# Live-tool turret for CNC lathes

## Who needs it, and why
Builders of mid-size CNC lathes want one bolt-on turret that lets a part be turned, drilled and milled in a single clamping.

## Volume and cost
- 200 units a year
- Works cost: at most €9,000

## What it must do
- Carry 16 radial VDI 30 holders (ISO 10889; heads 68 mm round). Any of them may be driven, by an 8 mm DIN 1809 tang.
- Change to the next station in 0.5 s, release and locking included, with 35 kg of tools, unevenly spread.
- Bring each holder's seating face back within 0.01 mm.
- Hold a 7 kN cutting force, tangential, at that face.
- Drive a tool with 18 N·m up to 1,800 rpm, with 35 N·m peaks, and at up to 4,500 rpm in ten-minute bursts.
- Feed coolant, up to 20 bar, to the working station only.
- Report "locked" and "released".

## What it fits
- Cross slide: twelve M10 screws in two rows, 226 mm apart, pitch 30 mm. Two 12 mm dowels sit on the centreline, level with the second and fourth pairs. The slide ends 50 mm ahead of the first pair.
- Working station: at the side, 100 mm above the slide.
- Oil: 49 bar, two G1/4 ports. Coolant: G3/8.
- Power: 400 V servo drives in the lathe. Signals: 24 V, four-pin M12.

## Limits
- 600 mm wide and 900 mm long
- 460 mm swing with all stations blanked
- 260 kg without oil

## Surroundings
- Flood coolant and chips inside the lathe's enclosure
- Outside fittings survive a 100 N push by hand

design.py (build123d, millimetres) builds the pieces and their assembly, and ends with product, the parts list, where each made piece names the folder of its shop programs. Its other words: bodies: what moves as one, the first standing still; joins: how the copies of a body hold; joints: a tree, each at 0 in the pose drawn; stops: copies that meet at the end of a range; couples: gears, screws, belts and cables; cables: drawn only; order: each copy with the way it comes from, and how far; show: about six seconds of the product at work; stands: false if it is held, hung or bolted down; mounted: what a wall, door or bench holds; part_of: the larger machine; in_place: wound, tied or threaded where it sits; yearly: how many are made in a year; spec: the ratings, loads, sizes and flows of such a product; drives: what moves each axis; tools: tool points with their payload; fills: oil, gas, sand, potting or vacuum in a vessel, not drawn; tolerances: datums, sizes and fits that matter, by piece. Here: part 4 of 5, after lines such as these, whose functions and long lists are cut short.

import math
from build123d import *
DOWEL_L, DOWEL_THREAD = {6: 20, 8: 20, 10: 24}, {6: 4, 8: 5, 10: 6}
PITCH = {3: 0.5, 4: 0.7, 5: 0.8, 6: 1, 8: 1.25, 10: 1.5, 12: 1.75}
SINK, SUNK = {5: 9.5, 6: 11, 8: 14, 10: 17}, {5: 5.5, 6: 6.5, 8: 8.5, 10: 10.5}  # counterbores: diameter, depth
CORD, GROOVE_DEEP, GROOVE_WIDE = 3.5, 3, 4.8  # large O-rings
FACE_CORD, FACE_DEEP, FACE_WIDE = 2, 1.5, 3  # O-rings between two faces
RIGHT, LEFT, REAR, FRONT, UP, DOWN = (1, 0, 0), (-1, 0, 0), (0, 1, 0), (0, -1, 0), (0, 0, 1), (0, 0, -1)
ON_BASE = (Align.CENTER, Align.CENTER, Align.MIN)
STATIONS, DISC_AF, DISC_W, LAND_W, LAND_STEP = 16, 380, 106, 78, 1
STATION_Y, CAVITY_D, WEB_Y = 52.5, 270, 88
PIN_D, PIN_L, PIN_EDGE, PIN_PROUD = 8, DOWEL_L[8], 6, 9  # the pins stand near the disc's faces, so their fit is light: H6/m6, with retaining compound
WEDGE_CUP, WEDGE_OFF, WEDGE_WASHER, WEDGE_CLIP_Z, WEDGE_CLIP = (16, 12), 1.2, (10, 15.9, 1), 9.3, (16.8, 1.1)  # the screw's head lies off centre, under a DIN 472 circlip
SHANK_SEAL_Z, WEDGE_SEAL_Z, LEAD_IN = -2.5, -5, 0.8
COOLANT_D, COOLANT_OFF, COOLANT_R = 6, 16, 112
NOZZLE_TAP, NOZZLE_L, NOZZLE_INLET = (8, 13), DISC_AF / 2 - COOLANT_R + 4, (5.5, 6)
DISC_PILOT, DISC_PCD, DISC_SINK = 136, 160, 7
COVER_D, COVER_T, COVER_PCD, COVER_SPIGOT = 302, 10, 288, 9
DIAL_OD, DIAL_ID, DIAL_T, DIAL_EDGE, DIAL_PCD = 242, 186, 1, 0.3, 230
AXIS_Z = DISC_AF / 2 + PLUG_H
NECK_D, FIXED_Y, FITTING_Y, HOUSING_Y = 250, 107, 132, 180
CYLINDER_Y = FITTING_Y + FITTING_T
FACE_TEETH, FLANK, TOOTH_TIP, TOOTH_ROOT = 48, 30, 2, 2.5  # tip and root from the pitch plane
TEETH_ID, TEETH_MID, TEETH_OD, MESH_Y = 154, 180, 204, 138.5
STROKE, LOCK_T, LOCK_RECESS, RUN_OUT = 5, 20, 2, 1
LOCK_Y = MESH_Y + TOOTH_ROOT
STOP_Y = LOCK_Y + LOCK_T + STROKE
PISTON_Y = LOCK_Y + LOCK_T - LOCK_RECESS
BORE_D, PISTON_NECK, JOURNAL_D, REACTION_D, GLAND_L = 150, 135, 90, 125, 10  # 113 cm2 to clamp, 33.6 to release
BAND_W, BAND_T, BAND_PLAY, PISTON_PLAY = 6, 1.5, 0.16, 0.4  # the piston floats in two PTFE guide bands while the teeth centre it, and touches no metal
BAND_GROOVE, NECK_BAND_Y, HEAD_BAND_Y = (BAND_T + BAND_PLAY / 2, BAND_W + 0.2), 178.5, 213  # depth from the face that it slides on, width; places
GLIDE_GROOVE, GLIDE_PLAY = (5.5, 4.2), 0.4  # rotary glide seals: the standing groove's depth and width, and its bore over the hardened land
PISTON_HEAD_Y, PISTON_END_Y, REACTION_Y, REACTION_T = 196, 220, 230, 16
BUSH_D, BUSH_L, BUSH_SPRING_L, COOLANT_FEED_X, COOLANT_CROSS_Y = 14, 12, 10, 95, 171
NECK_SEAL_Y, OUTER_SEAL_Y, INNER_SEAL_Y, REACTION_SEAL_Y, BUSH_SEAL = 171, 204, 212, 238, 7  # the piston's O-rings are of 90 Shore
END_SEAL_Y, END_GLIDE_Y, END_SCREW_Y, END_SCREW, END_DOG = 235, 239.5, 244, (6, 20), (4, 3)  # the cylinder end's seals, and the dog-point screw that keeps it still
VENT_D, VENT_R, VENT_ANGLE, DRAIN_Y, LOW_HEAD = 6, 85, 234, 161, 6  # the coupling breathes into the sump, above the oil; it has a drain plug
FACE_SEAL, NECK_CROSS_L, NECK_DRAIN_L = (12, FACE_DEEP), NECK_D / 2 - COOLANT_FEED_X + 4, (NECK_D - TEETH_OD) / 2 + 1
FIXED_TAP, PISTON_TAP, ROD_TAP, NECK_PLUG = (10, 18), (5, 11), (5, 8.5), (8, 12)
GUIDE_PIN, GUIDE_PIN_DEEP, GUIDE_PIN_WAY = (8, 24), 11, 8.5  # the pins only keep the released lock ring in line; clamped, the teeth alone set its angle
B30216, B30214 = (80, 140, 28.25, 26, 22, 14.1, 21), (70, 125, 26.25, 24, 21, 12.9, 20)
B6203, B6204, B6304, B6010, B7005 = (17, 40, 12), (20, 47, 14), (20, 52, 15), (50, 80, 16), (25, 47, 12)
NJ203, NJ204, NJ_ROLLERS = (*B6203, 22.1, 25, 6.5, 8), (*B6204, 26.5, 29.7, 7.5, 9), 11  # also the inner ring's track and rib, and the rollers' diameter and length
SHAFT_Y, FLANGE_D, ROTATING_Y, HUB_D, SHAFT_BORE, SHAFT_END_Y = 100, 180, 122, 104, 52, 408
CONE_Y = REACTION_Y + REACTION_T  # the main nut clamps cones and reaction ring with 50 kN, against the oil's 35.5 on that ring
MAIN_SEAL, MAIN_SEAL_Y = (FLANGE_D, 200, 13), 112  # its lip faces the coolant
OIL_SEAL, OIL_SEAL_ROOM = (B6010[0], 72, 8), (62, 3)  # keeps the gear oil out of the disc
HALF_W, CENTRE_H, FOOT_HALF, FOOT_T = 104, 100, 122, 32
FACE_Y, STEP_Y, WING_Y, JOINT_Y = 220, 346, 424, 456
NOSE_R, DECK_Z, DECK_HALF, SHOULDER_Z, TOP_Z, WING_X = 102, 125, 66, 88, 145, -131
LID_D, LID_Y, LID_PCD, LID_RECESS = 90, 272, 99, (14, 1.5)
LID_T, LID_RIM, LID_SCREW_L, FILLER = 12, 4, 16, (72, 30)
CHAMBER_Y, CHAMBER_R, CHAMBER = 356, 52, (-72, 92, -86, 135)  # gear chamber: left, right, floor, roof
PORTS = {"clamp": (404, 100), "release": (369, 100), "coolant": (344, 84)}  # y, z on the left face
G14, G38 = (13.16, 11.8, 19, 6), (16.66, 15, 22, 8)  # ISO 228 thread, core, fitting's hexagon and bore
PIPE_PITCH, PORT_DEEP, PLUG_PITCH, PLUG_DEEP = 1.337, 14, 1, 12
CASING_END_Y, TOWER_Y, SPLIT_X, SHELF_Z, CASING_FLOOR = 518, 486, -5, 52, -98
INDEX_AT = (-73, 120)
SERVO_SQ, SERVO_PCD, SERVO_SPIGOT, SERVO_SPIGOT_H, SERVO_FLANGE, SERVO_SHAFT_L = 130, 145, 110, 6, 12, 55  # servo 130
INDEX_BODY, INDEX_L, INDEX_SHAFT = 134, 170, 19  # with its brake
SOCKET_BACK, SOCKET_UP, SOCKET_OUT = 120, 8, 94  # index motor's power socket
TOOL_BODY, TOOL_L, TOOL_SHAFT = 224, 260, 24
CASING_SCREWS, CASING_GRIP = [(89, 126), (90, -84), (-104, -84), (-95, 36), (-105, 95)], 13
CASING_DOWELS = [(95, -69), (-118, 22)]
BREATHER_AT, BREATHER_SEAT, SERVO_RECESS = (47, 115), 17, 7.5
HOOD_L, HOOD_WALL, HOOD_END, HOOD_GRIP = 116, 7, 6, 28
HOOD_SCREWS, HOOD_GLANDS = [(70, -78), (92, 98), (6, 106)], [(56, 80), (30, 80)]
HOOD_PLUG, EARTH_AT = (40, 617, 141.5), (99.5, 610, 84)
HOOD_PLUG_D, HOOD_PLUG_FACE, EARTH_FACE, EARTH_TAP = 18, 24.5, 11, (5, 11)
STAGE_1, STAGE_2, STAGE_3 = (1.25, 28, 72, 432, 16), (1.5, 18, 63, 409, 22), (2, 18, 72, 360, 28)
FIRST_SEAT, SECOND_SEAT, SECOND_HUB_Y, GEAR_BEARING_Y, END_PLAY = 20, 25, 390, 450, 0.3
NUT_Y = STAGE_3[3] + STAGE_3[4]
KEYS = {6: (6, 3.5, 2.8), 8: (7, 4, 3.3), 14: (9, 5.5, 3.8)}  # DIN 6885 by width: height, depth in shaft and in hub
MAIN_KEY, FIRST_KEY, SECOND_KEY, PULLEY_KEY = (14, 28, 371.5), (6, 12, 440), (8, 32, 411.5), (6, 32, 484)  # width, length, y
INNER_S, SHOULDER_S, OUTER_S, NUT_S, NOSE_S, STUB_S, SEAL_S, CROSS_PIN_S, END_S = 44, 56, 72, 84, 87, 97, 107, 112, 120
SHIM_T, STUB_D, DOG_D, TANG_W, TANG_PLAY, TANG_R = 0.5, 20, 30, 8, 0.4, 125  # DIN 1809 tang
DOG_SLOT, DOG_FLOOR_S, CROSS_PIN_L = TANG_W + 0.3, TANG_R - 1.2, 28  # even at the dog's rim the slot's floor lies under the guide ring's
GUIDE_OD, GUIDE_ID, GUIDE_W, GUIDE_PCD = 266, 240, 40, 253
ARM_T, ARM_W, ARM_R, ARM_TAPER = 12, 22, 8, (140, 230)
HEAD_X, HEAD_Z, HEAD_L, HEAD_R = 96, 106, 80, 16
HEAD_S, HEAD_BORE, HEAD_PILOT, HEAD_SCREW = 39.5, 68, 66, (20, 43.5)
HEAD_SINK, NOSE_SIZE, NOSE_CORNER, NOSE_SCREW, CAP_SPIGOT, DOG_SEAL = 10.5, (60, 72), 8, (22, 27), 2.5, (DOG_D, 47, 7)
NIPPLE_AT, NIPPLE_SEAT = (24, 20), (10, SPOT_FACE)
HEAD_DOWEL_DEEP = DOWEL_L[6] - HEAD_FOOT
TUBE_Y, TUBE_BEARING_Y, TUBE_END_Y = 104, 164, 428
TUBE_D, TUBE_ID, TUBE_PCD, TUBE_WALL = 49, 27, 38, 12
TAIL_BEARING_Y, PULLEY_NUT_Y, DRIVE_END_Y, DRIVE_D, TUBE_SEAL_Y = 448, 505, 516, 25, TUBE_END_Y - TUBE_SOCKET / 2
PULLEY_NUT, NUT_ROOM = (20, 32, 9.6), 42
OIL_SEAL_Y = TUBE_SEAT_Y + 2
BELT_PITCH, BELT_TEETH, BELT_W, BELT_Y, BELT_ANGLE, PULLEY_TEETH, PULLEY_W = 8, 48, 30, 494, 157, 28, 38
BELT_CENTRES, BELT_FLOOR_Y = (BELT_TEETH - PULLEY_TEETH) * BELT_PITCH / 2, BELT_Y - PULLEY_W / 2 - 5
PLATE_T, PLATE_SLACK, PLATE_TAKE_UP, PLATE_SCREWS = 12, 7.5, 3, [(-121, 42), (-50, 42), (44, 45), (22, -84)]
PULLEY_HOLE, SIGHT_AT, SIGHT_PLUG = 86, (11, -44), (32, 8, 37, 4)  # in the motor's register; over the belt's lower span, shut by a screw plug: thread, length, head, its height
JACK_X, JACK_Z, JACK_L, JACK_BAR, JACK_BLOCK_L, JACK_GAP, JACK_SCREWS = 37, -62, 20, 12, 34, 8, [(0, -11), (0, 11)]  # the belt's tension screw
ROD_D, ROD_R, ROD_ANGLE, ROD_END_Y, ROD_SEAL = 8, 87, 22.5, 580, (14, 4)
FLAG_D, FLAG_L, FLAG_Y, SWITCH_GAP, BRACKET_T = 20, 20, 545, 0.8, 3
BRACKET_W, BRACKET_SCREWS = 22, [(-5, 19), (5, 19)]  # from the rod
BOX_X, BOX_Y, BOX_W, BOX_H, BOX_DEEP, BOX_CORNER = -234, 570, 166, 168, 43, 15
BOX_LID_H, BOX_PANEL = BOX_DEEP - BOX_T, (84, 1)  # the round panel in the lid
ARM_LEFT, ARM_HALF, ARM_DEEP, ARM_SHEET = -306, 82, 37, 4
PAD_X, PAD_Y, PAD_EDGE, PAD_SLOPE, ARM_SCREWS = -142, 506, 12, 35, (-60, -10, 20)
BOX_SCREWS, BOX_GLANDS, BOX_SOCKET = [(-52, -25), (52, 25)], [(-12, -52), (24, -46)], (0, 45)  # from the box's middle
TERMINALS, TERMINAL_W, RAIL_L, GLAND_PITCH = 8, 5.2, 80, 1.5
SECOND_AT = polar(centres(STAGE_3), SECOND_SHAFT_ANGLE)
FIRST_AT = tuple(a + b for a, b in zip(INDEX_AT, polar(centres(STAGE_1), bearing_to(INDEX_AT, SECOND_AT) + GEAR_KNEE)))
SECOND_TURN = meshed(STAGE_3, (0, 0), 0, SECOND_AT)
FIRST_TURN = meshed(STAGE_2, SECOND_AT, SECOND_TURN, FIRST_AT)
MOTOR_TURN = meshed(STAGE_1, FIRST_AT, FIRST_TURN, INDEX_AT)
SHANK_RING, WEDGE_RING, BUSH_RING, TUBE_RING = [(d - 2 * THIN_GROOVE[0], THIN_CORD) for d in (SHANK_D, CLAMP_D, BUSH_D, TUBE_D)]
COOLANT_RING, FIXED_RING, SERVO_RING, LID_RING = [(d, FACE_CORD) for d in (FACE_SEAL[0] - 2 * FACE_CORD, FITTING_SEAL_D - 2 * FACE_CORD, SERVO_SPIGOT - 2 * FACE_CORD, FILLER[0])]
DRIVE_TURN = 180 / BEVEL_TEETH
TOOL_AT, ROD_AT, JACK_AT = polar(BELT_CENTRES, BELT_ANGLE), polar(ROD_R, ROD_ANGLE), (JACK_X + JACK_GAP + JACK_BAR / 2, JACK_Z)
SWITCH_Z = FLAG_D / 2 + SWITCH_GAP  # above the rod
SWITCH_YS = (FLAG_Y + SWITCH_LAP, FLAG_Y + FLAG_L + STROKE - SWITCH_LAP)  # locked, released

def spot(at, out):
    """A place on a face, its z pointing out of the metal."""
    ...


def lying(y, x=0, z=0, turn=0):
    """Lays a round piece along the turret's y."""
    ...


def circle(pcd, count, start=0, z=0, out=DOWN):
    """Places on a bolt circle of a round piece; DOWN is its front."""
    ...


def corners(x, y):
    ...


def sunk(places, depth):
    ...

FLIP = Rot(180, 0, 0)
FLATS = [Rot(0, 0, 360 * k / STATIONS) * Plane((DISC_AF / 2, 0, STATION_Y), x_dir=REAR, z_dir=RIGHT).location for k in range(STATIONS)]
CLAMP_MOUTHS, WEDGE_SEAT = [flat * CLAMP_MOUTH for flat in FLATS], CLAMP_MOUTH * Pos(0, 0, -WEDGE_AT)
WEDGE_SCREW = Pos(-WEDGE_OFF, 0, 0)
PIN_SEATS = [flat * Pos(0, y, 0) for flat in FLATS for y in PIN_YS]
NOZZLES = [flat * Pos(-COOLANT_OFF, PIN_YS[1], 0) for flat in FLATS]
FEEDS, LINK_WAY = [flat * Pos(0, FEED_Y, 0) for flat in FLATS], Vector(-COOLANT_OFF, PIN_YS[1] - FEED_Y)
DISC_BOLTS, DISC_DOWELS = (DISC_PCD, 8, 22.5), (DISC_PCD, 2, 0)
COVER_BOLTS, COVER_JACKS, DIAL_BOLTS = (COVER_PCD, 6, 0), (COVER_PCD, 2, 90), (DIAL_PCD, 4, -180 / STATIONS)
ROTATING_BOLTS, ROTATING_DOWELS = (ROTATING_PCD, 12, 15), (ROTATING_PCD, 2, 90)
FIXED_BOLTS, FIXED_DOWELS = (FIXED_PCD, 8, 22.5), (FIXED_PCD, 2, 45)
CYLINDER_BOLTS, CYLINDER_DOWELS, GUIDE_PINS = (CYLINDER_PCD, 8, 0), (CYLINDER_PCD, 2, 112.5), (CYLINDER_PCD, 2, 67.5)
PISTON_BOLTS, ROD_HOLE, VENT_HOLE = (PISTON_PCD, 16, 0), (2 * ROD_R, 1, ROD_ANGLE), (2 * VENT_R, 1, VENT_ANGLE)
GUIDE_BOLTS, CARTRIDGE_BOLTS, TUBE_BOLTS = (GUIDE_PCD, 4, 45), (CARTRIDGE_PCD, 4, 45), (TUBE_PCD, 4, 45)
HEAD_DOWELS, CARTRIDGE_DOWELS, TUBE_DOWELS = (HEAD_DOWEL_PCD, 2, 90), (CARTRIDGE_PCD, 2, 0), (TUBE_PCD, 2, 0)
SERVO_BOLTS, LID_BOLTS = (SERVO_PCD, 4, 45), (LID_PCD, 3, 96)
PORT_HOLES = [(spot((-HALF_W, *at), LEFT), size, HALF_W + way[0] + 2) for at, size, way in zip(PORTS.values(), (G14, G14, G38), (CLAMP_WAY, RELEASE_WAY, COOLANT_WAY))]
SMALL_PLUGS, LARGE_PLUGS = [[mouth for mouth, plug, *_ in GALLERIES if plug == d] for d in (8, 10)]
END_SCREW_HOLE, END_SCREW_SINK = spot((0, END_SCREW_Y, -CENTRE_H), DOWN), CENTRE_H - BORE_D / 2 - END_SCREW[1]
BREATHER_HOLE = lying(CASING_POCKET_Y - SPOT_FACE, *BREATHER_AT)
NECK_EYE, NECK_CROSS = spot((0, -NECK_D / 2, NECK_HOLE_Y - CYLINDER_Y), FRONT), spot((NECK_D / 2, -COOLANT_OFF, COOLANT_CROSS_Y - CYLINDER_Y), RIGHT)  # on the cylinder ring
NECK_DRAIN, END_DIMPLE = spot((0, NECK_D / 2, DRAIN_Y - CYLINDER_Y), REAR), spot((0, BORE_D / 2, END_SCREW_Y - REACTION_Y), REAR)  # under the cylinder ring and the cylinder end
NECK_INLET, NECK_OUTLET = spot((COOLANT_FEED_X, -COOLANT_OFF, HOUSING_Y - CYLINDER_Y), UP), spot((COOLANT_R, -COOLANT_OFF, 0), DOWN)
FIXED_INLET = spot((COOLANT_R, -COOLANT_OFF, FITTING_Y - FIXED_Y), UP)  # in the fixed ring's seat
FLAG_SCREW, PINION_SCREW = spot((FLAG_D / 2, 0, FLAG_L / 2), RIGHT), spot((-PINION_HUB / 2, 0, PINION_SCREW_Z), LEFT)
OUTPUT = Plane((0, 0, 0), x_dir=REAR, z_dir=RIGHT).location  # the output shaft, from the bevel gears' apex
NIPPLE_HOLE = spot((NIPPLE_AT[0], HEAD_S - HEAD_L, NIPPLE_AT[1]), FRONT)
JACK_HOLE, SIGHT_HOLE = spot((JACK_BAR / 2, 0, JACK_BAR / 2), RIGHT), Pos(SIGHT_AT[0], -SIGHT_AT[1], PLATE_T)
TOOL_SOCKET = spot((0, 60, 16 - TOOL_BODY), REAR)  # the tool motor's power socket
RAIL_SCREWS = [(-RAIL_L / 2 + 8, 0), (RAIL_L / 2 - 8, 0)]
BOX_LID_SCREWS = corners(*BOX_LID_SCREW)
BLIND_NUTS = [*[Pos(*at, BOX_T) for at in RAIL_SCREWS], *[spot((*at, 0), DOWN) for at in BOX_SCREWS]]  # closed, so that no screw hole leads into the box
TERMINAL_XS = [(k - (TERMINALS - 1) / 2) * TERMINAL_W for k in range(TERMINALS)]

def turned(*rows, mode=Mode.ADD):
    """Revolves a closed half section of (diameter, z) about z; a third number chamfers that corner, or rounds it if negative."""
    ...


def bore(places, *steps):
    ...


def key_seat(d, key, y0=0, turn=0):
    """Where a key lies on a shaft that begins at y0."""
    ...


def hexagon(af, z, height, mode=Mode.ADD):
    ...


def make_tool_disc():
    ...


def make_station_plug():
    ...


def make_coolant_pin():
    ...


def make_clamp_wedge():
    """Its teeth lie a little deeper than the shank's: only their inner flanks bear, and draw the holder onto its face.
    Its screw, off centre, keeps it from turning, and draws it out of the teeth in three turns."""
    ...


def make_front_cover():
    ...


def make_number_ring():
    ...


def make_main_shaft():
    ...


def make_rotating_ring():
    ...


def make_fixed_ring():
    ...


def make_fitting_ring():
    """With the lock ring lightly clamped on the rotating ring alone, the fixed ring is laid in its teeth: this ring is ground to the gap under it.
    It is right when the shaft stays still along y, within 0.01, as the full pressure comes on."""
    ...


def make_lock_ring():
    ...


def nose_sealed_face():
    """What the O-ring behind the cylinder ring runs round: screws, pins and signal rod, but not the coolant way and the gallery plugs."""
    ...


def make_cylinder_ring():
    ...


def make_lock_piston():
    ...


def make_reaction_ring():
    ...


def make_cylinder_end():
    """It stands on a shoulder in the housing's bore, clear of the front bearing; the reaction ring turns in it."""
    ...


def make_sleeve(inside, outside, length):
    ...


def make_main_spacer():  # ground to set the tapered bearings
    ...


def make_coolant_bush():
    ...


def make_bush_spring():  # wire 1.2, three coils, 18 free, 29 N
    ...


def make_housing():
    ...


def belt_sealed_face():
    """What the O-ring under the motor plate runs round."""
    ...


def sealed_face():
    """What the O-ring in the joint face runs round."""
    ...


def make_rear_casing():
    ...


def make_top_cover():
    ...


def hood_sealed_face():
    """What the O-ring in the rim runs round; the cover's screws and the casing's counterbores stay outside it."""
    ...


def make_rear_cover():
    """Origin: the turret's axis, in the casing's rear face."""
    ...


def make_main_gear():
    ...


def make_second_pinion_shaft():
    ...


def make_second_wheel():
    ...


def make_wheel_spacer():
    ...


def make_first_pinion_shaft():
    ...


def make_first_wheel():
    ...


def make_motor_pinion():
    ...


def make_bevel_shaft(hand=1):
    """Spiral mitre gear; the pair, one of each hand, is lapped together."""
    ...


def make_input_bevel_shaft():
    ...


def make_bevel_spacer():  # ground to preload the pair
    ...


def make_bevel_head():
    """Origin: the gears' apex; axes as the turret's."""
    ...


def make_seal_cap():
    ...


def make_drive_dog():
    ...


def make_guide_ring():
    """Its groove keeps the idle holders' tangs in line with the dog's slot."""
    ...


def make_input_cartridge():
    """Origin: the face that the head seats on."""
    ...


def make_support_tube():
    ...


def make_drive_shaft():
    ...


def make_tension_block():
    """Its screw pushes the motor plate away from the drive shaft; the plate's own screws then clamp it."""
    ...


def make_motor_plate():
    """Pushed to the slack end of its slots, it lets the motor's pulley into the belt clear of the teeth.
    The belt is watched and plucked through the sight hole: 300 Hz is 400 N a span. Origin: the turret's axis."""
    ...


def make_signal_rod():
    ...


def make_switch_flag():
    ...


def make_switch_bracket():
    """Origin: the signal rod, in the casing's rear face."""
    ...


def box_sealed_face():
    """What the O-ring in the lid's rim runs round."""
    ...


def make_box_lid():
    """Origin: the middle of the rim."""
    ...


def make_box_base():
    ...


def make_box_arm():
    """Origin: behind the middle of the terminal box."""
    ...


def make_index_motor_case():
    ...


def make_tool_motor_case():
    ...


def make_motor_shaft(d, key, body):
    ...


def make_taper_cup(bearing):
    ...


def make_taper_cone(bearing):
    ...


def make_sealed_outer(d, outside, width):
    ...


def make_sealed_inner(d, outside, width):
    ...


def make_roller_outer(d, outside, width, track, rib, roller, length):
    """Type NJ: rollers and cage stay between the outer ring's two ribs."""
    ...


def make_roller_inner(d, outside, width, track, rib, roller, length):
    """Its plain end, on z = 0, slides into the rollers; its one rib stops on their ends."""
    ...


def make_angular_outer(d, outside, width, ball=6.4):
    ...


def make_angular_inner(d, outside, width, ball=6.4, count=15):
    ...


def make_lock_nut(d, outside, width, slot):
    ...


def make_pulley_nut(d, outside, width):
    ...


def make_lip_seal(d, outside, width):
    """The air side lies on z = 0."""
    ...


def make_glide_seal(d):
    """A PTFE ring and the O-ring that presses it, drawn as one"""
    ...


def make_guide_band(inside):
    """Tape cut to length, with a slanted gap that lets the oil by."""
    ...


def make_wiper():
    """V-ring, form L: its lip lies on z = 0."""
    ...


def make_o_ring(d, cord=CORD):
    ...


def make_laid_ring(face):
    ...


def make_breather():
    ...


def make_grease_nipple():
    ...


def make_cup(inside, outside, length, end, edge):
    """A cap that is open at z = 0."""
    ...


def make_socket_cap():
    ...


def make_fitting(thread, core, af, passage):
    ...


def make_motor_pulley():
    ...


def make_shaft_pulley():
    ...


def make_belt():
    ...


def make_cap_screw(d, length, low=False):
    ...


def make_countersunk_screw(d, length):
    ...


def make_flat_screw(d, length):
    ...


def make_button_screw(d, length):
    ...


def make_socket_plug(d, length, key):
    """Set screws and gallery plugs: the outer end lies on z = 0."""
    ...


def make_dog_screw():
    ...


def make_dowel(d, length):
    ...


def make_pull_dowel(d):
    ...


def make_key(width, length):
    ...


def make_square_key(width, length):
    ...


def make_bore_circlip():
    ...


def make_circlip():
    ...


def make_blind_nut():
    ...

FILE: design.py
def make_hole_plug():
    d = HOOD_PLUG_D
    with BuildPart() as plug:
        turned((0, 1.2), (24, 1.2, 0.5), (24, 0), (d + 1, 0), (d + 1, -6.6), (d + 2, -6.6), (d - 1, -10), (d - 5, -10), (d - 5, -1), (0, -1))
    return plug.part


def make_sight_plug():
    """The sealing ring under its head is drawn as part of it"""
    d, length, head, height = SIGHT_PLUG
    with BuildPart() as plug:
        turned((0, height), (head, height, 0.5), (head, 0), (d, 0), (d, -length, 0.8), (d - 5, -length), (d - 5, 0), (0, 0))
        with Locations((0, 0, height)):
            Box(d / 2, height / 2, height, mode=Mode.SUBTRACT)
    return plug.part


def make_switch():
    with BuildPart() as barrel:
        turned((0, 0), (8, 0), (8, -35), (6.6, -35), (6.6, -42), (0, -42))
    return barrel.part


def make_switch_nut():
    with BuildPart() as nut:
        hexagon(13, 0, 4)
        Hole(4)
    return nut.part


def make_gland():
    with BuildPart() as gland:
        turned((0, -8), (12, -8), (12, 5.5), (16.7, 5.5), (16.7, 16), (12, 22), (0, 22))
        hexagon(15, 0, 3.5)
        Hole(2.5)
    return gland.part


def make_signal_socket():
    with BuildPart() as socket:
        turned((0, -10), (16, -10, 0.8), (16, 0), (12, 0), (12, 16, 0.5), (8.2, 16), (8.2, 6), (0, 6))  # M12 male
        hexagon(19, 0, 4)
        with Locations((0, 0, -14)):
            with PolarLocations(2.5, 4, 45):
                Cylinder(0.5, 27, align=ON_BASE)
    return socket.part


def make_terminal_rail():
    with BuildPart() as rail:
        with BuildSketch(Plane.YZ):
            half = [(5.25, 0), (5.25, 4.5), (7.5, 4.5), (7.5, 5.5), (4.25, 5.5), (4.25, 1)]
            Polygon(*half, *[(-y, z) for y, z in reversed(half)], align=None)
        extrude(amount=RAIL_L / 2, both=True)
        bore([Pos(*at, 1) for at in RAIL_SCREWS], (4.3, 1))
    return rail.part


def rail_block(*outline):
    """A block whose lips take the flanges of a 15 x 5.5 rail; outline is one half of its body."""
    half = [(7.5, 5.5), (7.5, 4.5), (6, 4.5), (6, 2.5), (9, 2.5), (9, 7), *outline]
    with BuildSketch(Plane.YZ) as section:
        Polygon(*half, *[(-y, z) for y, z in reversed(half)], align=None)
    extrude(section.sketch, TERMINAL_W / 2, both=True)


def make_end_stop():
    with BuildPart() as stop:
        rail_block((11, 7), (11, 16), (5, 22))
        bore([Pos(0, 0, 22)], (3.6, 5))
    return stop.part


def make_terminal():
    with BuildPart() as terminal:
        rail_block((14, 7), (14, 21), (9, 28))
        bore([Pos(0, y, 28) for y in (-6, 6)], (3.6, 5))
        bore([spot((0, 14 * side, 15), (0, side, 0)) for side in (-1, 1)], (3, 5))
    return terminal.part


# Places in the product


def turret(y, x=0, z=0, turn=0):
    return DATUM * lying(y, x, z, turn)


DATUM = Pos(0, 0, AXIS_Z)
DISC, APEX = turret(0), DATUM * Pos(0, STATION_Y, 0)
OUT, IN = APEX * OUTPUT, turret(STATION_Y, turn=DRIVE_TURN)  # the two bevel shafts
WEDGES = [DISC * flat * WEDGE_SEAT for flat in FLATS]
FRONT_BEARING, REAR_BEARING = turret(CONE_Y + B30216[2]) * FLIP, turret(CHAMBER_Y - B30214[2])
INDEX_MOTOR, TOOL_MOTOR = turret(TOWER_Y, *INDEX_AT), turret(CASING_END_Y + PLATE_T, *TOOL_AT)
LID, BUSH = DATUM * Pos(0, LID_Y, DECK_Z), turret(DISC_W, COOLANT_R, COOLANT_OFF)
COOLANT_JOINTS = sunk([turret(CYLINDER_Y) * NECK_OUTLET, turret(CYLINDER_Y) * NECK_INLET, turret(FIXED_Y) * FIXED_INLET], FACE_SEAL[1] / 2)
JACK = turret(CASING_END_Y, *JACK_AT)
FITTINGS = [DATUM * place for place, *_ in PORT_HOLES]
SWITCHES = [DATUM * spot((ROD_AT[0], y, ROD_AT[1] + SWITCH_Z), DOWN) for y in SWITCH_YS]
BOX_FLOOR, ARM = turret(BOX_Y + BOX_LID_H, BOX_X), turret(BOX_Y + BOX_DEEP, BOX_X)
CROSS_PIN = spot((-CROSS_PIN_L / 2, 0, CROSS_PIN_S), RIGHT)

if __name__ == "__main__":
    cap = {size: make_cap_screw(*size) for size in ((5, 10), (5, 12), (5, 20), (5, 25), (6, 16), (6, 20), (6, 40), (8, 20), (8, 25), (8, 55), (8, 80), (10, 25), (10, 30))}
    button = {size: make_button_screw(*size) for size in ((3, 10), (4, 10), (4, 12), (8, 16))}
    countersunk_screw, flat_screw, low_screw = make_countersunk_screw(5, 20), make_flat_screw(6, LID_SCREW_L), make_cap_screw(10, 25, low=True)
    dowel, pull_dowel, cross_pin = {d: make_dowel(d, length) for d, length in DOWEL_L.items()}, {d: make_pull_dowel(d) for d in DOWEL_L}, make_dowel(6, CROSS_PIN_L)
    plug, plug_seal, coolant_pin, coolant_plug = make_station_plug(), make_o_ring(*SHANK_RING), make_coolant_pin(), make_socket_plug(NOZZLE_TAP[0], 8, 4)
    wedge, wedge_seal, wedge_washer, wedge_clip = make_clamp_wedge(), make_o_ring(*WEDGE_RING), make_sleeve(*WEDGE_WASHER), make_bore_circlip()
    rod_seal, blind_nut, guide_pin = make_lip_seal(ROD_D, *ROD_SEAL), make_blind_nut(), make_dowel(*GUIDE_PIN)
    fixed_seal, spigot_seal = make_o_ring(*FIXED_RING), make_o_ring(*SERVO_RING)
    bevel_spacer, bevel_nut, bevel_shim = make_bevel_spacer(), make_lock_nut(B7005[0], 38, 12, 5), make_sleeve(B7005[0], 35, SHIM_T)
    angular_outer, angular_inner = make_angular_outer(*B7005), make_angular_inner(*B7005)
    outer, inner = [{size: make(*size) for size in (B6203, B6204, B6304, B6010)} for make in (make_sealed_outer, make_sealed_inner)]

    bore_seal, coolant_seal, set_screw = make_o_ring(BORE_D - 2 * GROOVE_DEEP), make_o_ring(*COOLANT_RING), make_socket_plug(5, 6, 2.5)
    small_plug, large_plug, main_key, plate_washer = make_socket_plug(8, 8, 4), make_socket_plug(10, 8, 5), make_square_key(*MAIN_KEY[:2]), make_sleeve(8.4, 16, 1.6)
    oil_fitting, fitting_cap, socket_cap, gland = make_fitting(*G14), make_cup(14.3, 18, 20, 3.5, -6), make_socket_cap(), make_gland()
    switch, switch_nut, terminal, end_stop = make_switch(), make_switch_nut(), make_terminal(), make_end_stop()

    assembly = Compound(children=[
        DATUM * make_housing(),  # Housing-1
        *[DATUM * place * small_plug for place in sunk(SMALL_PLUGS, 0.5)],  # Small gallery plug
        *[DATUM * place * large_plug for place in sunk(LARGE_PLUGS, 1.5)],  # Large gallery plug
        LID * Pos(0, 0, -LID_T) * make_top_cover(),  # Top cover-1
        LID * Pos(0, 0, -LID_RIM - FACE_DEEP / 2) * make_o_ring(*LID_RING),  # Top cover seal-1
        *[LID * place * flat_screw for place in circle(*LID_BOLTS, -LID_RECESS[1], UP)],  # Top cover screw
        *[place * oil_fitting for place in FITTINGS[:2]],  # Oil fitting
        FITTINGS[2] * make_fitting(*G38),  # Coolant fitting-1
        *[place * Pos(0, 0, 12) * fitting_cap for place in FITTINGS],  # Fitting cap

        DISC * make_tool_disc(),  # Tool disc-1
        *[DISC * flat * plug for flat in FLATS],  # Station plug
        *[DISC * flat * Pos(0, 0, SHANK_SEAL_Z) * plug_seal for flat in FLATS],  # Shank seal
        *[place * wedge for place in WEDGES],  # Clamp wedge
        *[place * Pos(0, 0, WEDGE_SEAL_Z) * wedge_seal for place in WEDGES],  # Wedge seal
        *[place * WEDGE_SCREW * cap[8, 55] for place in WEDGES],  # Wedge screw
        *[place * wedge_washer for place in sunk(WEDGES, WEDGE_WASHER[2] - WEDGE_CLIP_Z)],  # Wedge washer
        *[place * wedge_clip for place in sunk(WEDGES, -WEDGE_CLIP_Z)],  # Wedge circlip
        *[DISC * place * pull_dowel[PIN_D] for place in sunk(PIN_SEATS, PIN_L - PIN_PROUD)],  # Station pin
        *[DISC * place * coolant_pin for place in FEEDS],  # Coolant pin
        *[DISC * place * coolant_plug for place in sunk(NOZZLES, LAND_STEP + 2)],  # Coolant plug
        *[DISC * place * cap[10, 25] for place in circle(*DISC_BOLTS, WEB_Y + DISC_SINK)],  # Disc screw
        *[DISC * place * pull_dowel[10] for place in circle(*DISC_DOWELS, DISC_W + DOWEL_L[10] / 2)],  # Disc dowel
        turret(-COVER_T) * make_front_cover(),  # Front cover-1
        turret(COVER_SPIGOT / 2) * make_o_ring(CAVITY_D - 2 * GROOVE_DEEP),  # Front cover seal-1
        *[DISC * place * countersunk_screw for place in circle(*COVER_BOLTS, -COVER_T)],  # Front cover screw
        turret(-COVER_T - DIAL_T) * make_number_ring(),  # Number ring-1
        *[DISC * place * button[3, 10] for place in circle(*DIAL_BOLTS, -COVER_T - DIAL_T)],  # Number ring screw

        turret(SHAFT_Y) * make_main_shaft(),  # Main shaft-1
        turret(MAIN_SEAL_Y + MAIN_SEAL[2]) * FLIP * make_lip_seal(*MAIN_SEAL),  # Main seal-1
        turret(DISC_W) * make_wiper(),  # Wiper seal-1
        turret(OIL_SEAL_Y) * make_lip_seal(*OIL_SEAL),  # Oil seal-1
        turret(ROTATING_Y) * make_rotating_ring(),  # Rotating ring-1
        *[DISC * place * cap[8, 20] for place in circle(*ROTATING_BOLTS, MESH_Y - TOOTH_ROOT - SUNK[8], UP)],  # Rotating ring screw
        *[DISC * place * dowel[8] for place in circle(*ROTATING_DOWELS, ROTATING_Y - DOWEL_L[8] / 2, UP)],  # Rotating ring dowel
        turret(FIXED_Y) * make_fixed_ring(),  # Fixed ring-1
        *[DISC * place * cap[10, 30] for place in circle(*FIXED_BOLTS, FIXED_Y + SUNK[10])],  # Fixed ring screw
        *[DISC * place * dowel[10] for place in circle(*FIXED_DOWELS, CYLINDER_Y - DOWEL_L[10] / 2, UP)],  # Fixed ring dowel
        turret(FITTING_Y) * make_fitting_ring(),  # Fitting ring-1
        *[turret(y) * fixed_seal for y in (CYLINDER_Y + FACE_DEEP / 2, FITTING_Y - FACE_DEEP / 2)],  # Fixed ring seal
        turret(CYLINDER_Y) * make_cylinder_ring(),  # Cylinder ring-1
        *[DISC * place * low_screw for place in circle(*CYLINDER_BOLTS, STOP_Y + LOW_HEAD + 0.5)],  # Cylinder ring screw
        *[DISC * place * dowel[10] for place in circle(*CYLINDER_DOWELS, HOUSING_Y - DOWEL_L[10] / 2, UP)],  # Cylinder ring dowel
        *[turret(CYLINDER_Y) * place * small_plug for place in sunk([NECK_CROSS, NECK_DRAIN], 2)],  # Cylinder ring plug
        turret(NECK_SEAL_Y) * make_o_ring(PISTON_NECK - 1),  # Piston neck seal-1
        turret(NECK_BAND_Y) * make_guide_band(PISTON_NECK + BAND_PLAY),  # Neck guide band-1
        turret(HOUSING_Y + GLAND_L / 2) * bore_seal,  # Cylinder ring seal-1
        turret(CYLINDER_Y - FACE_DEEP / 2) * make_laid_ring(nose_sealed_face()),  # Nose seal-1
        *[place * coolant_seal for place in COOLANT_JOINTS],  # Coolant seal
        turret(LOCK_Y) * make_lock_ring(),  # Lock ring-1
        *[DISC * place * cap[5, 20] for place in circle(*PISTON_BOLTS, LOCK_Y + SUNK[5])],  # Lock ring screw
        *[DISC * place * guide_pin for place in circle(*GUIDE_PINS, LOCK_Y + LOCK_T - GUIDE_PIN_DEEP, UP)],  # Guide pin
        turret(PISTON_Y) * make_lock_piston(),  # Lock piston-1
        turret(OUTER_SEAL_Y) * bore_seal,  # Piston outer seal-1
        turret(HEAD_BAND_Y) * make_guide_band(BORE_D - 2 * BAND_GROOVE[0]),  # Piston guide band-1
        turret(INNER_SEAL_Y) * make_glide_seal(JOURNAL_D),  # Piston inner seal-1
        turret(REACTION_Y) * make_reaction_ring(),  # Reaction ring-1
        turret(REACTION_Y) * make_cylinder_end(),  # Cylinder end-1
        turret(END_SEAL_Y) * bore_seal,  # Cylinder end seal-1
        DATUM * END_SCREW_HOLE * Pos(0, 0, -END_SCREW_SINK - END_DOG[1]) * make_dog_screw(),  # Cylinder end screw-1
        turret(END_GLIDE_Y) * make_glide_seal(REACTION_D),  # Reaction outer seal-1
        turret(REACTION_SEAL_Y) * make_o_ring(B30216[0] - 1),  # Reaction inner seal-1
        FRONT_BEARING * make_taper_cup(B30216),  # Front bearing cup-1
        FRONT_BEARING * make_taper_cone(B30216),  # Front bearing cone-1
        turret(CONE_Y + B30216[3]) * make_main_spacer(),  # Main spacer-1
        REAR_BEARING * make_taper_cup(B30214),  # Rear bearing cup-1
        REAR_BEARING * make_taper_cone(B30214),  # Rear bearing cone-1
        turret(CHAMBER_Y) * make_main_gear(),  # Main gear-1
        *[DISC * key_seat(B30214[0], MAIN_KEY, turn=turn) * main_key for turn in (0, 180)],  # Main key
        turret(NUT_Y) * make_lock_nut(B30214[0], 92, 18, 8),  # Main nut-1
        BUSH * make_coolant_bush(),  # Coolant bush-1
        BUSH * Pos(0, 0, BUSH_SEAL) * make_o_ring(*BUSH_RING),  # Bush seal-1
        BUSH * Pos(0, 0, BUSH_L) * make_bush_spring(),  # Bush spring-1

        turret(CHAMBER_Y - B6204[2], *SECOND_AT, SECOND_TURN) * make_second_pinion_shaft(),  # Second pinion shaft-1
        turret(SECOND_HUB_Y, *SECOND_AT, SECOND_TURN) * make_second_wheel(),  # Second wheel-1
        turret(0, *SECOND_AT, SECOND_TURN) * key_seat(SECOND_SEAT, SECOND_KEY) * make_square_key(*SECOND_KEY[:2]),  # Second key-1
        turret(STAGE_2[3] + STAGE_2[4], *SECOND_AT) * make_wheel_spacer(),  # Wheel spacer-1
        turret(CHAMBER_Y - NJ204[2], *SECOND_AT) * make_roller_outer(*NJ204),  # Second roller bearing outer-1
        turret(CHAMBER_Y - NJ204[2], *SECOND_AT) * make_roller_inner(*NJ204),  # Second roller bearing inner-1
        turret(GEAR_BEARING_Y, *SECOND_AT) * outer[B6204],  # Second bearing outer-1
        turret(GEAR_BEARING_Y, *SECOND_AT) * inner[B6204],  # Second bearing inner-1
        turret(CHAMBER_Y - B6203[2], *FIRST_AT, FIRST_TURN) * make_first_pinion_shaft(),  # First pinion shaft-1
        turret(STAGE_1[3], *FIRST_AT, FIRST_TURN) * make_first_wheel(),  # First wheel-1
        turret(0, *FIRST_AT, FIRST_TURN) * key_seat(FIRST_SEAT, FIRST_KEY) * make_square_key(*FIRST_KEY[:2]),  # First key-1
        turret(STAGE_1[3] + STAGE_1[4], *FIRST_AT) * make_sleeve(B6203[0], 24, 2),  # First shim-1
        turret(CHAMBER_Y - NJ203[2], *FIRST_AT) * make_roller_outer(*NJ203),  # First roller bearing outer-1
        turret(CHAMBER_Y - NJ203[2], *FIRST_AT) * make_roller_inner(*NJ203),  # First roller bearing inner-1
        turret(GEAR_BEARING_Y, *FIRST_AT) * outer[B6203],  # First bearing outer-1
        turret(GEAR_BEARING_Y, *FIRST_AT) * inner[B6203],  # First bearing inner-1
        DATUM * make_rear_casing(),  # Rear casing-1
        DATUM * Pos(0, FACE_DEEP / 2, 0) * make_laid_ring(sealed_face()),  # Casing seal-1
        DATUM * BREATHER_HOLE * make_breather(),  # Breather-1
        *[turret(JOINT_Y + CASING_GRIP, *at) * cap[10, 30] for at in CASING_SCREWS],  # Casing screw
        *[turret(JOINT_Y - DOWEL_L[8] / 2, *at) * dowel[8] for at in CASING_DOWELS],  # Casing dowel
        INDEX_MOTOR * Pos(0, 0, FACE_DEEP / 2 - SERVO_RECESS) * spigot_seal,  # Spigot seal-1
        INDEX_MOTOR * FLIP * make_index_motor_case(),  # Index motor case-1
        INDEX_MOTOR * Rot(0, 0, MOTOR_TURN) * FLIP * make_motor_shaft(INDEX_SHAFT, 6, INDEX_BODY),  # Index motor shaft-1
        INDEX_MOTOR * Rot(0, 0, MOTOR_TURN) * Pos(0, 0, -SERVO_SHAFT_L) * make_motor_pinion(),  # Motor pinion-1
        INDEX_MOTOR * Rot(0, 0, MOTOR_TURN) * Pos(0, 0, -SERVO_SHAFT_L) * PINION_SCREW * set_screw,  # Pinion set screw-1
        *[INDEX_MOTOR * place * cap[8, 25] for place in circle(*SERVO_BOLTS, SERVO_FLANGE, UP)],  # Index motor screw
        INDEX_MOTOR * FLIP * spot((-SOCKET_OUT, SOCKET_UP, -SOCKET_BACK), LEFT) * socket_cap,  # Socket cap-1

        APEX * make_bevel_head(),  # Bevel head-1
        *[APEX * spot((x, HEAD_S - HEAD_L + HEAD_SINK, z), FRONT) * cap[8, 80] for x, z in corners(*HEAD_SCREW)],  # Head screw
        APEX * spot((9.5 - HEAD_X / 2, 0, 0), LEFT) * make_cup(HEAD_BORE - 4, HEAD_BORE, 8, 2, 0.5),  # Head end cap-1
        APEX * NIPPLE_HOLE * Pos(0, 0, -NIPPLE_SEAT[1]) * make_grease_nipple(),  # Grease nipple-1
        OUT * make_bevel_shaft(),  # Bevel shaft-1
        IN * make_input_bevel_shaft(),  # Input bevel shaft-1
        *[shaft * Pos(0, 0, INNER_S - SHIM_T) * bevel_shim for shaft in (OUT, IN)],  # Bevel shim
        *[shaft * place * angular_outer for shaft in (OUT, IN) for place in (Pos(0, 0, SHOULDER_S) * FLIP, Pos(0, 0, OUTER_S))],  # Bevel bearing outer
        *[shaft * place * angular_inner for shaft in (OUT, IN) for place in (Pos(0, 0, SHOULDER_S) * FLIP, Pos(0, 0, OUTER_S))],  # Bevel bearing inner
        *[shaft * Pos(0, 0, SHOULDER_S) * bevel_spacer for shaft in (OUT, IN)],  # Bevel spacer
        *[shaft * Pos(0, 0, NUT_S) * bevel_nut for shaft in (OUT, IN)],  # Bevel nut
        *[shaft * CROSS_PIN * cross_pin for shaft in (OUT, IN)],  # Cross pin
        OUT * Pos(0, 0, NOSE_S) * make_seal_cap(),  # Seal cap-1
        *[OUT * Pos(*at, SEAL_S - SUNK[5]) * cap[5, 25] for at in corners(*NOSE_SCREW)],  # Seal cap screw
        OUT * Pos(0, 0, SEAL_S) * FLIP * make_lip_seal(*DOG_SEAL),  # Dog seal-1
        OUT * Pos(0, 0, STUB_S) * make_drive_dog(),  # Drive dog-1
        turret(STATION_Y - GUIDE_W / 2) * make_guide_ring(),  # Guide ring-1
        *[DISC * place * cap[6, 20] for place in circle(*GUIDE_BOLTS, STATION_Y - GUIDE_W / 2 - ARM_T)],  # Guide ring screw
        turret(STATION_Y + HEAD_S) * make_input_cartridge(),  # Input cartridge-1
        *[DISC * place * cap[6, 16] for place in circle(*CARTRIDGE_BOLTS, STATION_Y + HEAD_S + SUNK[6])],  # Cartridge screw
        *[DISC * place * pull_dowel[6] for place in circle(*HEAD_DOWELS, STATION_Y + HEAD_S + HEAD_DOWEL_DEEP)],  # Head dowel
        *[DISC * place * pull_dowel[6] for place in circle(*CARTRIDGE_DOWELS, TUBE_Y + DOWEL_L[6] / 2)],  # Cartridge dowel
        *[DISC * place * dowel[6] for place in circle(*TUBE_DOWELS, TUBE_END_Y + DOWEL_L[6] / 2)],  # Tube dowel
        turret(TUBE_Y) * make_support_tube(),  # Support tube-1
        turret(TUBE_SEAL_Y) * make_o_ring(*TUBE_RING),  # Tube seal-1
        turret(TUBE_BEARING_Y) * outer[B6010],  # Tube bearing outer-1
        turret(TUBE_BEARING_Y) * inner[B6010],  # Tube bearing inner-1
        turret(TUBE_BEARING_Y + B6010[2]) * make_circlip(),  # Tube circlip-1
        *[DISC * place * cap[6, 20] for place in circle(*TUBE_BOLTS, TUBE_END_Y + TUBE_WALL, UP)],  # Tube screw
        IN * Pos(0, 0, STUB_S) * make_drive_shaft(),  # Drive shaft-1
        turret(TAIL_BEARING_Y) * outer[B6304],  # Tail bearing outer-1
        turret(TAIL_BEARING_Y) * inner[B6304],  # Tail bearing inner-1
        IN * key_seat(B6304[0], PULLEY_KEY, STATION_Y) * make_key(*PULLEY_KEY[:2]),  # Pulley key-1
        turret(BELT_Y, turn=DRIVE_TURN) * make_shaft_pulley(),  # Shaft pulley-1
        turret(PULLEY_NUT_Y) * make_pulley_nut(*PULLEY_NUT),  # Pulley lock nut-1
        turret(BELT_Y, turn=BELT_ANGLE) * Pos(BELT_CENTRES / 2, 0) * make_belt(),  # Belt-1
        turret(CASING_END_Y) * make_motor_plate(),  # Motor plate-1
        DATUM * Pos(0, -FACE_DEEP / 2, 0) * make_laid_ring(belt_sealed_face()),  # Plate seal-1
        turret(CASING_END_Y) * SIGHT_HOLE * make_sight_plug(),  # Sight plug-1
        TOOL_MOTOR * Pos(0, 0, FACE_DEEP / 2 - SERVO_RECESS) * spigot_seal,  # Spigot seal-2
        *[turret(CASING_END_Y + PLATE_T, *at) * plate_washer for at in PLATE_SCREWS],  # Plate washer
        *[turret(CASING_END_Y + PLATE_T + 1.6, *at) * cap[8, 25] for at in PLATE_SCREWS],  # Plate screw
        JACK * make_tension_block(),  # Tension block-1
        *[JACK * Pos(*at, JACK_BAR) * cap[5, 20] for at in JACK_SCREWS],  # Block screw
        JACK * JACK_HOLE * Pos(0, 0, JACK_L - JACK_BAR - JACK_GAP) * make_socket_plug(6, JACK_L, 3),  # Tension screw-1
        TOOL_MOTOR * FLIP * make_tool_motor_case(),  # Tool motor case-1
        TOOL_MOTOR * FLIP * TOOL_SOCKET * Pos(0, 0, 12) * socket_cap,  # Socket cap-2
        TOOL_MOTOR * Rot(0, 0, DRIVE_TURN) * FLIP * make_motor_shaft(TOOL_SHAFT, 8, TOOL_BODY),  # Tool motor shaft-1
        turret(BELT_Y, *TOOL_AT, DRIVE_TURN) * make_motor_pulley(),  # Motor pulley-1
        turret(BELT_Y, *TOOL_AT, DRIVE_TURN) * spot((-TOOL_SHAFT / 2 - 6, 0, PULLEY_W / 2 + 5), LEFT) * set_screw,  # Pulley set screw-1
        *[TOOL_MOTOR * place * cap[8, 20] for place in circle(*SERVO_BOLTS, SERVO_FLANGE, UP)],  # Tool motor screw

        turret(LOCK_Y + LOCK_T, *ROD_AT) * make_signal_rod(),  # Signal rod-1
        *[place * rod_seal for place in (turret(CASING_END_Y, *ROD_AT) * FLIP, turret(HOUSING_Y - ROD_SEAL[1], *ROD_AT))],  # Rod seal
        turret(FLAG_Y, *ROD_AT) * make_switch_flag(),  # Switch flag-1
        turret(FLAG_Y, *ROD_AT) * FLAG_SCREW * set_screw,  # Flag set screw-1
        turret(CASING_END_Y, *ROD_AT) * make_switch_bracket(),  # Switch bracket-1
        *[turret(CASING_END_Y, *ROD_AT) * Pos(*at, BRACKET_T) * cap[5, 12] for at in BRACKET_SCREWS],  # Bracket screw
        *[place * switch for place in SWITCHES],  # Lock sensor
        *[place * Pos(0, 0, -back) * switch_nut for place in SWITCHES for back in (8, 12 + BRACKET_T)],  # Sensor nut
        turret(CASING_END_Y) * make_rear_cover(),  # Rear cover-1
        turret(CASING_END_Y + FACE_DEEP / 2) * make_laid_ring(hood_sealed_face()),  # Rear cover seal-1
        *[turret(CASING_END_Y + HOOD_GRIP, *at) * cap[6, 40] for at in HOOD_SCREWS],  # Rear cover screw
        *[turret(CASING_END_Y + HOOD_L, *at) * gland for at in HOOD_GLANDS],  # Cover gland
        DATUM * Pos(HOOD_PLUG) * make_hole_plug(),  # Hole plug-1
        DATUM * spot(EARTH_AT, RIGHT) * cap[5, 10],  # Earth screw-1
        ARM * make_box_arm(),  # Box arm-1
        *[DATUM * spot((PAD_X - ARM_SHEET, PAD_Y, z), LEFT) * button[8, 16] for z in ARM_SCREWS],  # Arm screw
        BOX_FLOOR * make_box_base(),  # Box base-1
        *[BOX_FLOOR * place * blind_nut for place in BLIND_NUTS],  # Blind nut
        *[ARM * Pos(*at, ARM_SHEET) * button[4, 12] for at in BOX_SCREWS],  # Box screw
        BOX_FLOOR * FLIP * make_terminal_rail(),  # Terminal rail-1
        *[BOX_FLOOR * FLIP * Pos(*at, 1) * button[4, 10] for at in RAIL_SCREWS],  # Rail screw
        *[BOX_FLOOR * FLIP * Pos(x, 0, 0) * terminal for x in TERMINAL_XS],  # Terminal
        *[BOX_FLOOR * FLIP * Pos(side * (TERMINAL_XS[-1] + TERMINAL_W), 0, 0) * end_stop for side in (-1, 1)],  # End clip
        *[ARM * Pos(at) * gland for at in BOX_GLANDS],  # Box gland
        ARM * Pos(BOX_SOCKET) * make_signal_socket(),  # Signal socket-1
        ARM * Pos(*BOX_SOCKET, 7) * make_cup(12, 15, 11, 2, 1),  # Signal cap-1
        BOX_FLOOR * FLIP * make_box_lid(),  # Box lid-1
        BOX_FLOOR * Pos(0, 0, -FACE_DEEP / 2) * make_laid_ring(box_sealed_face()),  # Box seal-1
        *[ARM * Pos(*at, ARM_SHEET) * cap[5, 20] for at in BOX_LID_SCREWS],  # Lid screw
    ])


# Parts list, motion and assembly


def made(folder, material, finish, **more):
    return {"folder": folder, "material": material, "finish": finish, **more}


def unit(name, material, finish, grams, **more):
    return {"bought": name, "material": material, "finish": finish, "grams": grams, **more}


def standard(name, finish="blackened steel"):
    return {"bought": name, "finish": finish}


def thread(male, d, pitch, start, end):
    return {"male": male, "d": d, "pitch": pitch, "from": list(start), "to": list(end)}


def rings(piece, name, outer_grams, inner_grams, parts=("outer", "inner")):
    return {f"{piece} {part}": unit(name, "bearing steel 100Cr6", "ground steel", grams) for part, grams in zip(parts, (outer_grams, inner_grams))}


def o_ring(d, cord=CORD):
    return standard(f"ORING {d}x{cord}", "black rubber")

def parallel_key(width, length, _, form="B"):
    height = KEYS[width][0]
    return unit(f"parallel key DIN6885 {form} {width} x {height} x {length}, steel C45", "steel C45", "steel", round({"A": 0.0073, "B": 0.0078}[form] * width * height * length, 1))


def glide_seal(d, grams):
    return unit(f"rotary glide seal {d} x {d + 2 * GLIDE_GROOVE[0]:g} x {GLIDE_GROOVE[1]}, filled PTFE on an nbr energiser, 300 bar, 1 m/s", "rubber", "black rubber", grams)


def h7_bore(at, position=0.03, ra=0.8):
    return {"at": list(at), "size": "H7", "position": position, "ra": ra}


def level(at, place):
    return {"at": list(at), "place": place}


def drawing(datums, *features):
    return {"general": "ISO 2768-mK", "datums": [list(at) for at in datums], "features": list(features)}


def copies(*names):
    """All copies of each piece; a name that has its number, or is a group's, stands for itself."""
    return [copy for name in names for copy in ([name] if name[-1].isdigit() or name[0] == "@" else [f"{name}-{k + 1}" for k in range(COUNTS.get(name, 1))])]


def point(place):
    return [round(size, 3) for size in place.position]


def outward(place):
    return [round(part, 6) for part in Plane(place).z_dir]


def put(name, way, travel, *others):
    return {"put": copies(name, *others), "from": list(way), "travel": travel}


def put_each(name, places, travel):
    return [put(f"{name}-{k + 1}", outward(place), travel) for k, place in enumerate(places)]


def put_bearing(name, way, travel, number=1):
    return put(f"{name} outer-{number}", way, travel, f"{name} inner-{number}")


def group(name, first, *steps):
    return {"group": name, "steps": [{"put": copies(*first)}, *steps]}


def hinge(name, moves, place, **more):
    return {"name": name, "type": "hinge", "on": "frame", "moves": moves, "at": point(place), "axis": outward(place), **more}


def cable(d, finish, *stations):
    return {"d": d, "finish": finish, "through": [["frame", point(DATUM * Pos(at)), list(way)] for at, way in stations]}


def sensor_cable(k):
    """From a lock sensor through a spare loop, which lets the cover off, and both glands to the terminals: brown 24 V, blue 0 V, black signal."""
    (x0, z0), x1, z1, y = HOOD_GLANDS[k], BOX_X + BOX_GLANDS[k][0], -BOX_GLANDS[k][1], SWITCH_YS[k]
    out, back, split = CASING_END_Y + HOOD_L + 24, CABLE_Y - 12 * k, (x1, TERMINAL_Y, 32)
    loop = [((ROD_AT[0], y, ROD_AT[1] + SWITCH_Z + 42), UP), ((72, y, 98), UP), ((48, y, 122), LEFT), ((24, y, 100), DOWN), ((x0, y + 30, z0), REAR)]
    sheath = cable(3.5, "black rubber", *loop, ((x0, out, z0), REAR), ((x0 - 30, back, z0), LEFT),
                   ((x1 + 40, back, z1), LEFT), ((x1, BOX_Y + BOX_DEEP + 24, z1), FRONT), ((x1, BOX_Y + BOX_DEEP - 8, z1), FRONT), (split, DOWN))
    return [sheath, *[cable(1.2, f"{colour} plastic", (split, DOWN), ((BOX_X + TERMINAL_XS[n], TERMINAL_Y, 10), DOWN)) for n, colour in ((4, "brown"), (5, "blue"), (3 + 3 * k, "black"))]]


CABLE_Y, TERMINAL_Y = 700, BOX_Y + BOX_LID_H - 15
WHITE, BLACKENED, GROUND = "#e6e8ec paint", "blackened steel", "ground steel"
IRON, ALLOY, CARBON, GEAR_STEEL, SHEET = "cast iron GJL-300", "alloy steel 42CrMo4", "steel C45", "case-hardening steel 16MnCr5", "steel DC01"
DOWEL_6, DOWEL_8, DOWEL_10 = [unit(f"hardened dowel pin {d} m6 x {DOWEL_L[d]}, steel, ISO 8734", "bearing steel 100Cr6", GROUND, grams) for d, grams in ((6, 4.4), (8, 7.8), (10, 14.7))]
PLUG_M8, PLUG_M10 = [unit(f"taper screw plug DIN906 M{d}x1, steel, hexagon socket {d // 2}", "steel", "zinc steel", grams, threads=[thread(True, d, 1, (0, 0, 0), (0, 0, -8))]) for d, grams in ((8, 2.5), (10, 3.9))]
COUNTS = {
    **dict.fromkeys(["Station plug", "Shank seal", "Clamp wedge", "Wedge seal", "Wedge screw", "Wedge washer", "Wedge circlip", "Coolant pin", "Coolant plug"], STATIONS),
    "Station pin": len(PIN_SEATS), "Terminal": TERMINALS, "Small gallery plug": len(SMALL_PLUGS), "Large gallery plug": len(LARGE_PLUGS), "Casing screw": len(CASING_SCREWS),
    "Disc screw": DISC_BOLTS[1], "Front cover screw": COVER_BOLTS[1], "Rotating ring screw": ROTATING_BOLTS[1], "Fixed ring screw": FIXED_BOLTS[1],
    "Cylinder ring screw": CYLINDER_BOLTS[1], "Lock ring screw": PISTON_BOLTS[1], "Cartridge screw": CARTRIDGE_BOLTS[1],
    **dict.fromkeys(["Number ring screw", "Index motor screw", "Head screw", "Bevel bearing outer", "Bevel bearing inner", "Seal cap screw", "Guide ring screw", "Tube screw",
                     "Plate washer", "Plate screw", "Tool motor screw", "Sensor nut", "Blind nut", "Lid screw"], 4),
    **dict.fromkeys(["Top cover screw", "Fitting cap", "Rear cover screw", "Arm screw", "Coolant seal"], 3),
    **dict.fromkeys(["Oil fitting", "Disc dowel", "Rotating ring dowel", "Fixed ring dowel", "Cylinder ring dowel", "Fixed ring seal", "Guide pin", "Main key", "Casing dowel",
                     "Bevel shim", "Bevel spacer", "Bevel nut", "Head dowel", "Cartridge dowel", "Tube dowel", "Cylinder ring plug", "Rod seal", "Spigot seal",
                     "Cross pin", "Block screw", "Bracket screw", "Lock sensor", "Cover gland", "Box screw", "Rail screw", "End clip", "Box gland", "Socket cap"], 2),
}

product = {
    "name": "Sixteen-station lathe turret with live tool drive",
    "yearly": 200,
    "part_of": "CNC lathe",
    "stands": False,
    "mounted": ["Housing-1"],
    "pieces": {
        "Housing": made("housing", IRON, WHITE, threads=[thread(False, size[0], PIPE_PITCH, (-HALF_W, *at), (PORT_DEEP - HALF_W, *at)) for size, at in zip((G14, G14, G38), PORTS.values())]),
        "Rear casing": made("rear_casing", IRON, WHITE),
        "Rear cover": made("rear_cover", "aluminium A356", WHITE),
        "Top cover": made("top_cover", CARBON, "steel"),
        "Tool disc": made("tool_disc", ALLOY, BLACKENED),
        "Station plug": made("station_plug", CARBON, BLACKENED),
        "Clamp wedge": made("clamp_wedge", ALLOY, BLACKENED),
        "Coolant pin": made("coolant_pin", "stainless steel 303", "steel"),
        "Front cover": made("front_cover", CARBON, BLACKENED),
        "Number ring": made("number_ring", "aluminium 5052-H32", "aluminium"),
        "Main shaft": made("main_shaft", ALLOY, GROUND, threads=[thread(True, B30214[0], 2, (0, 0, SHAFT_END_Y - SHAFT_Y), (0, 0, NUT_Y + 3 - SHAFT_Y))]),
        "Rotating ring": made("rotating_ring", GEAR_STEEL, GROUND),
        "Fixed ring": made("fixed_ring", GEAR_STEEL, GROUND),
        "Fitting ring": made("fitting_ring", CARBON, GROUND),
        "Lock ring": made("lock_ring", GEAR_STEEL, GROUND, threads=[thread(False, 5, PITCH[5], (ROD_AT[0], -ROD_AT[1], LOCK_T), (ROD_AT[0], -ROD_AT[1], LOCK_T - ROD_TAP[1]))]),
        "Cylinder ring": made("cylinder_ring", ALLOY, GROUND),
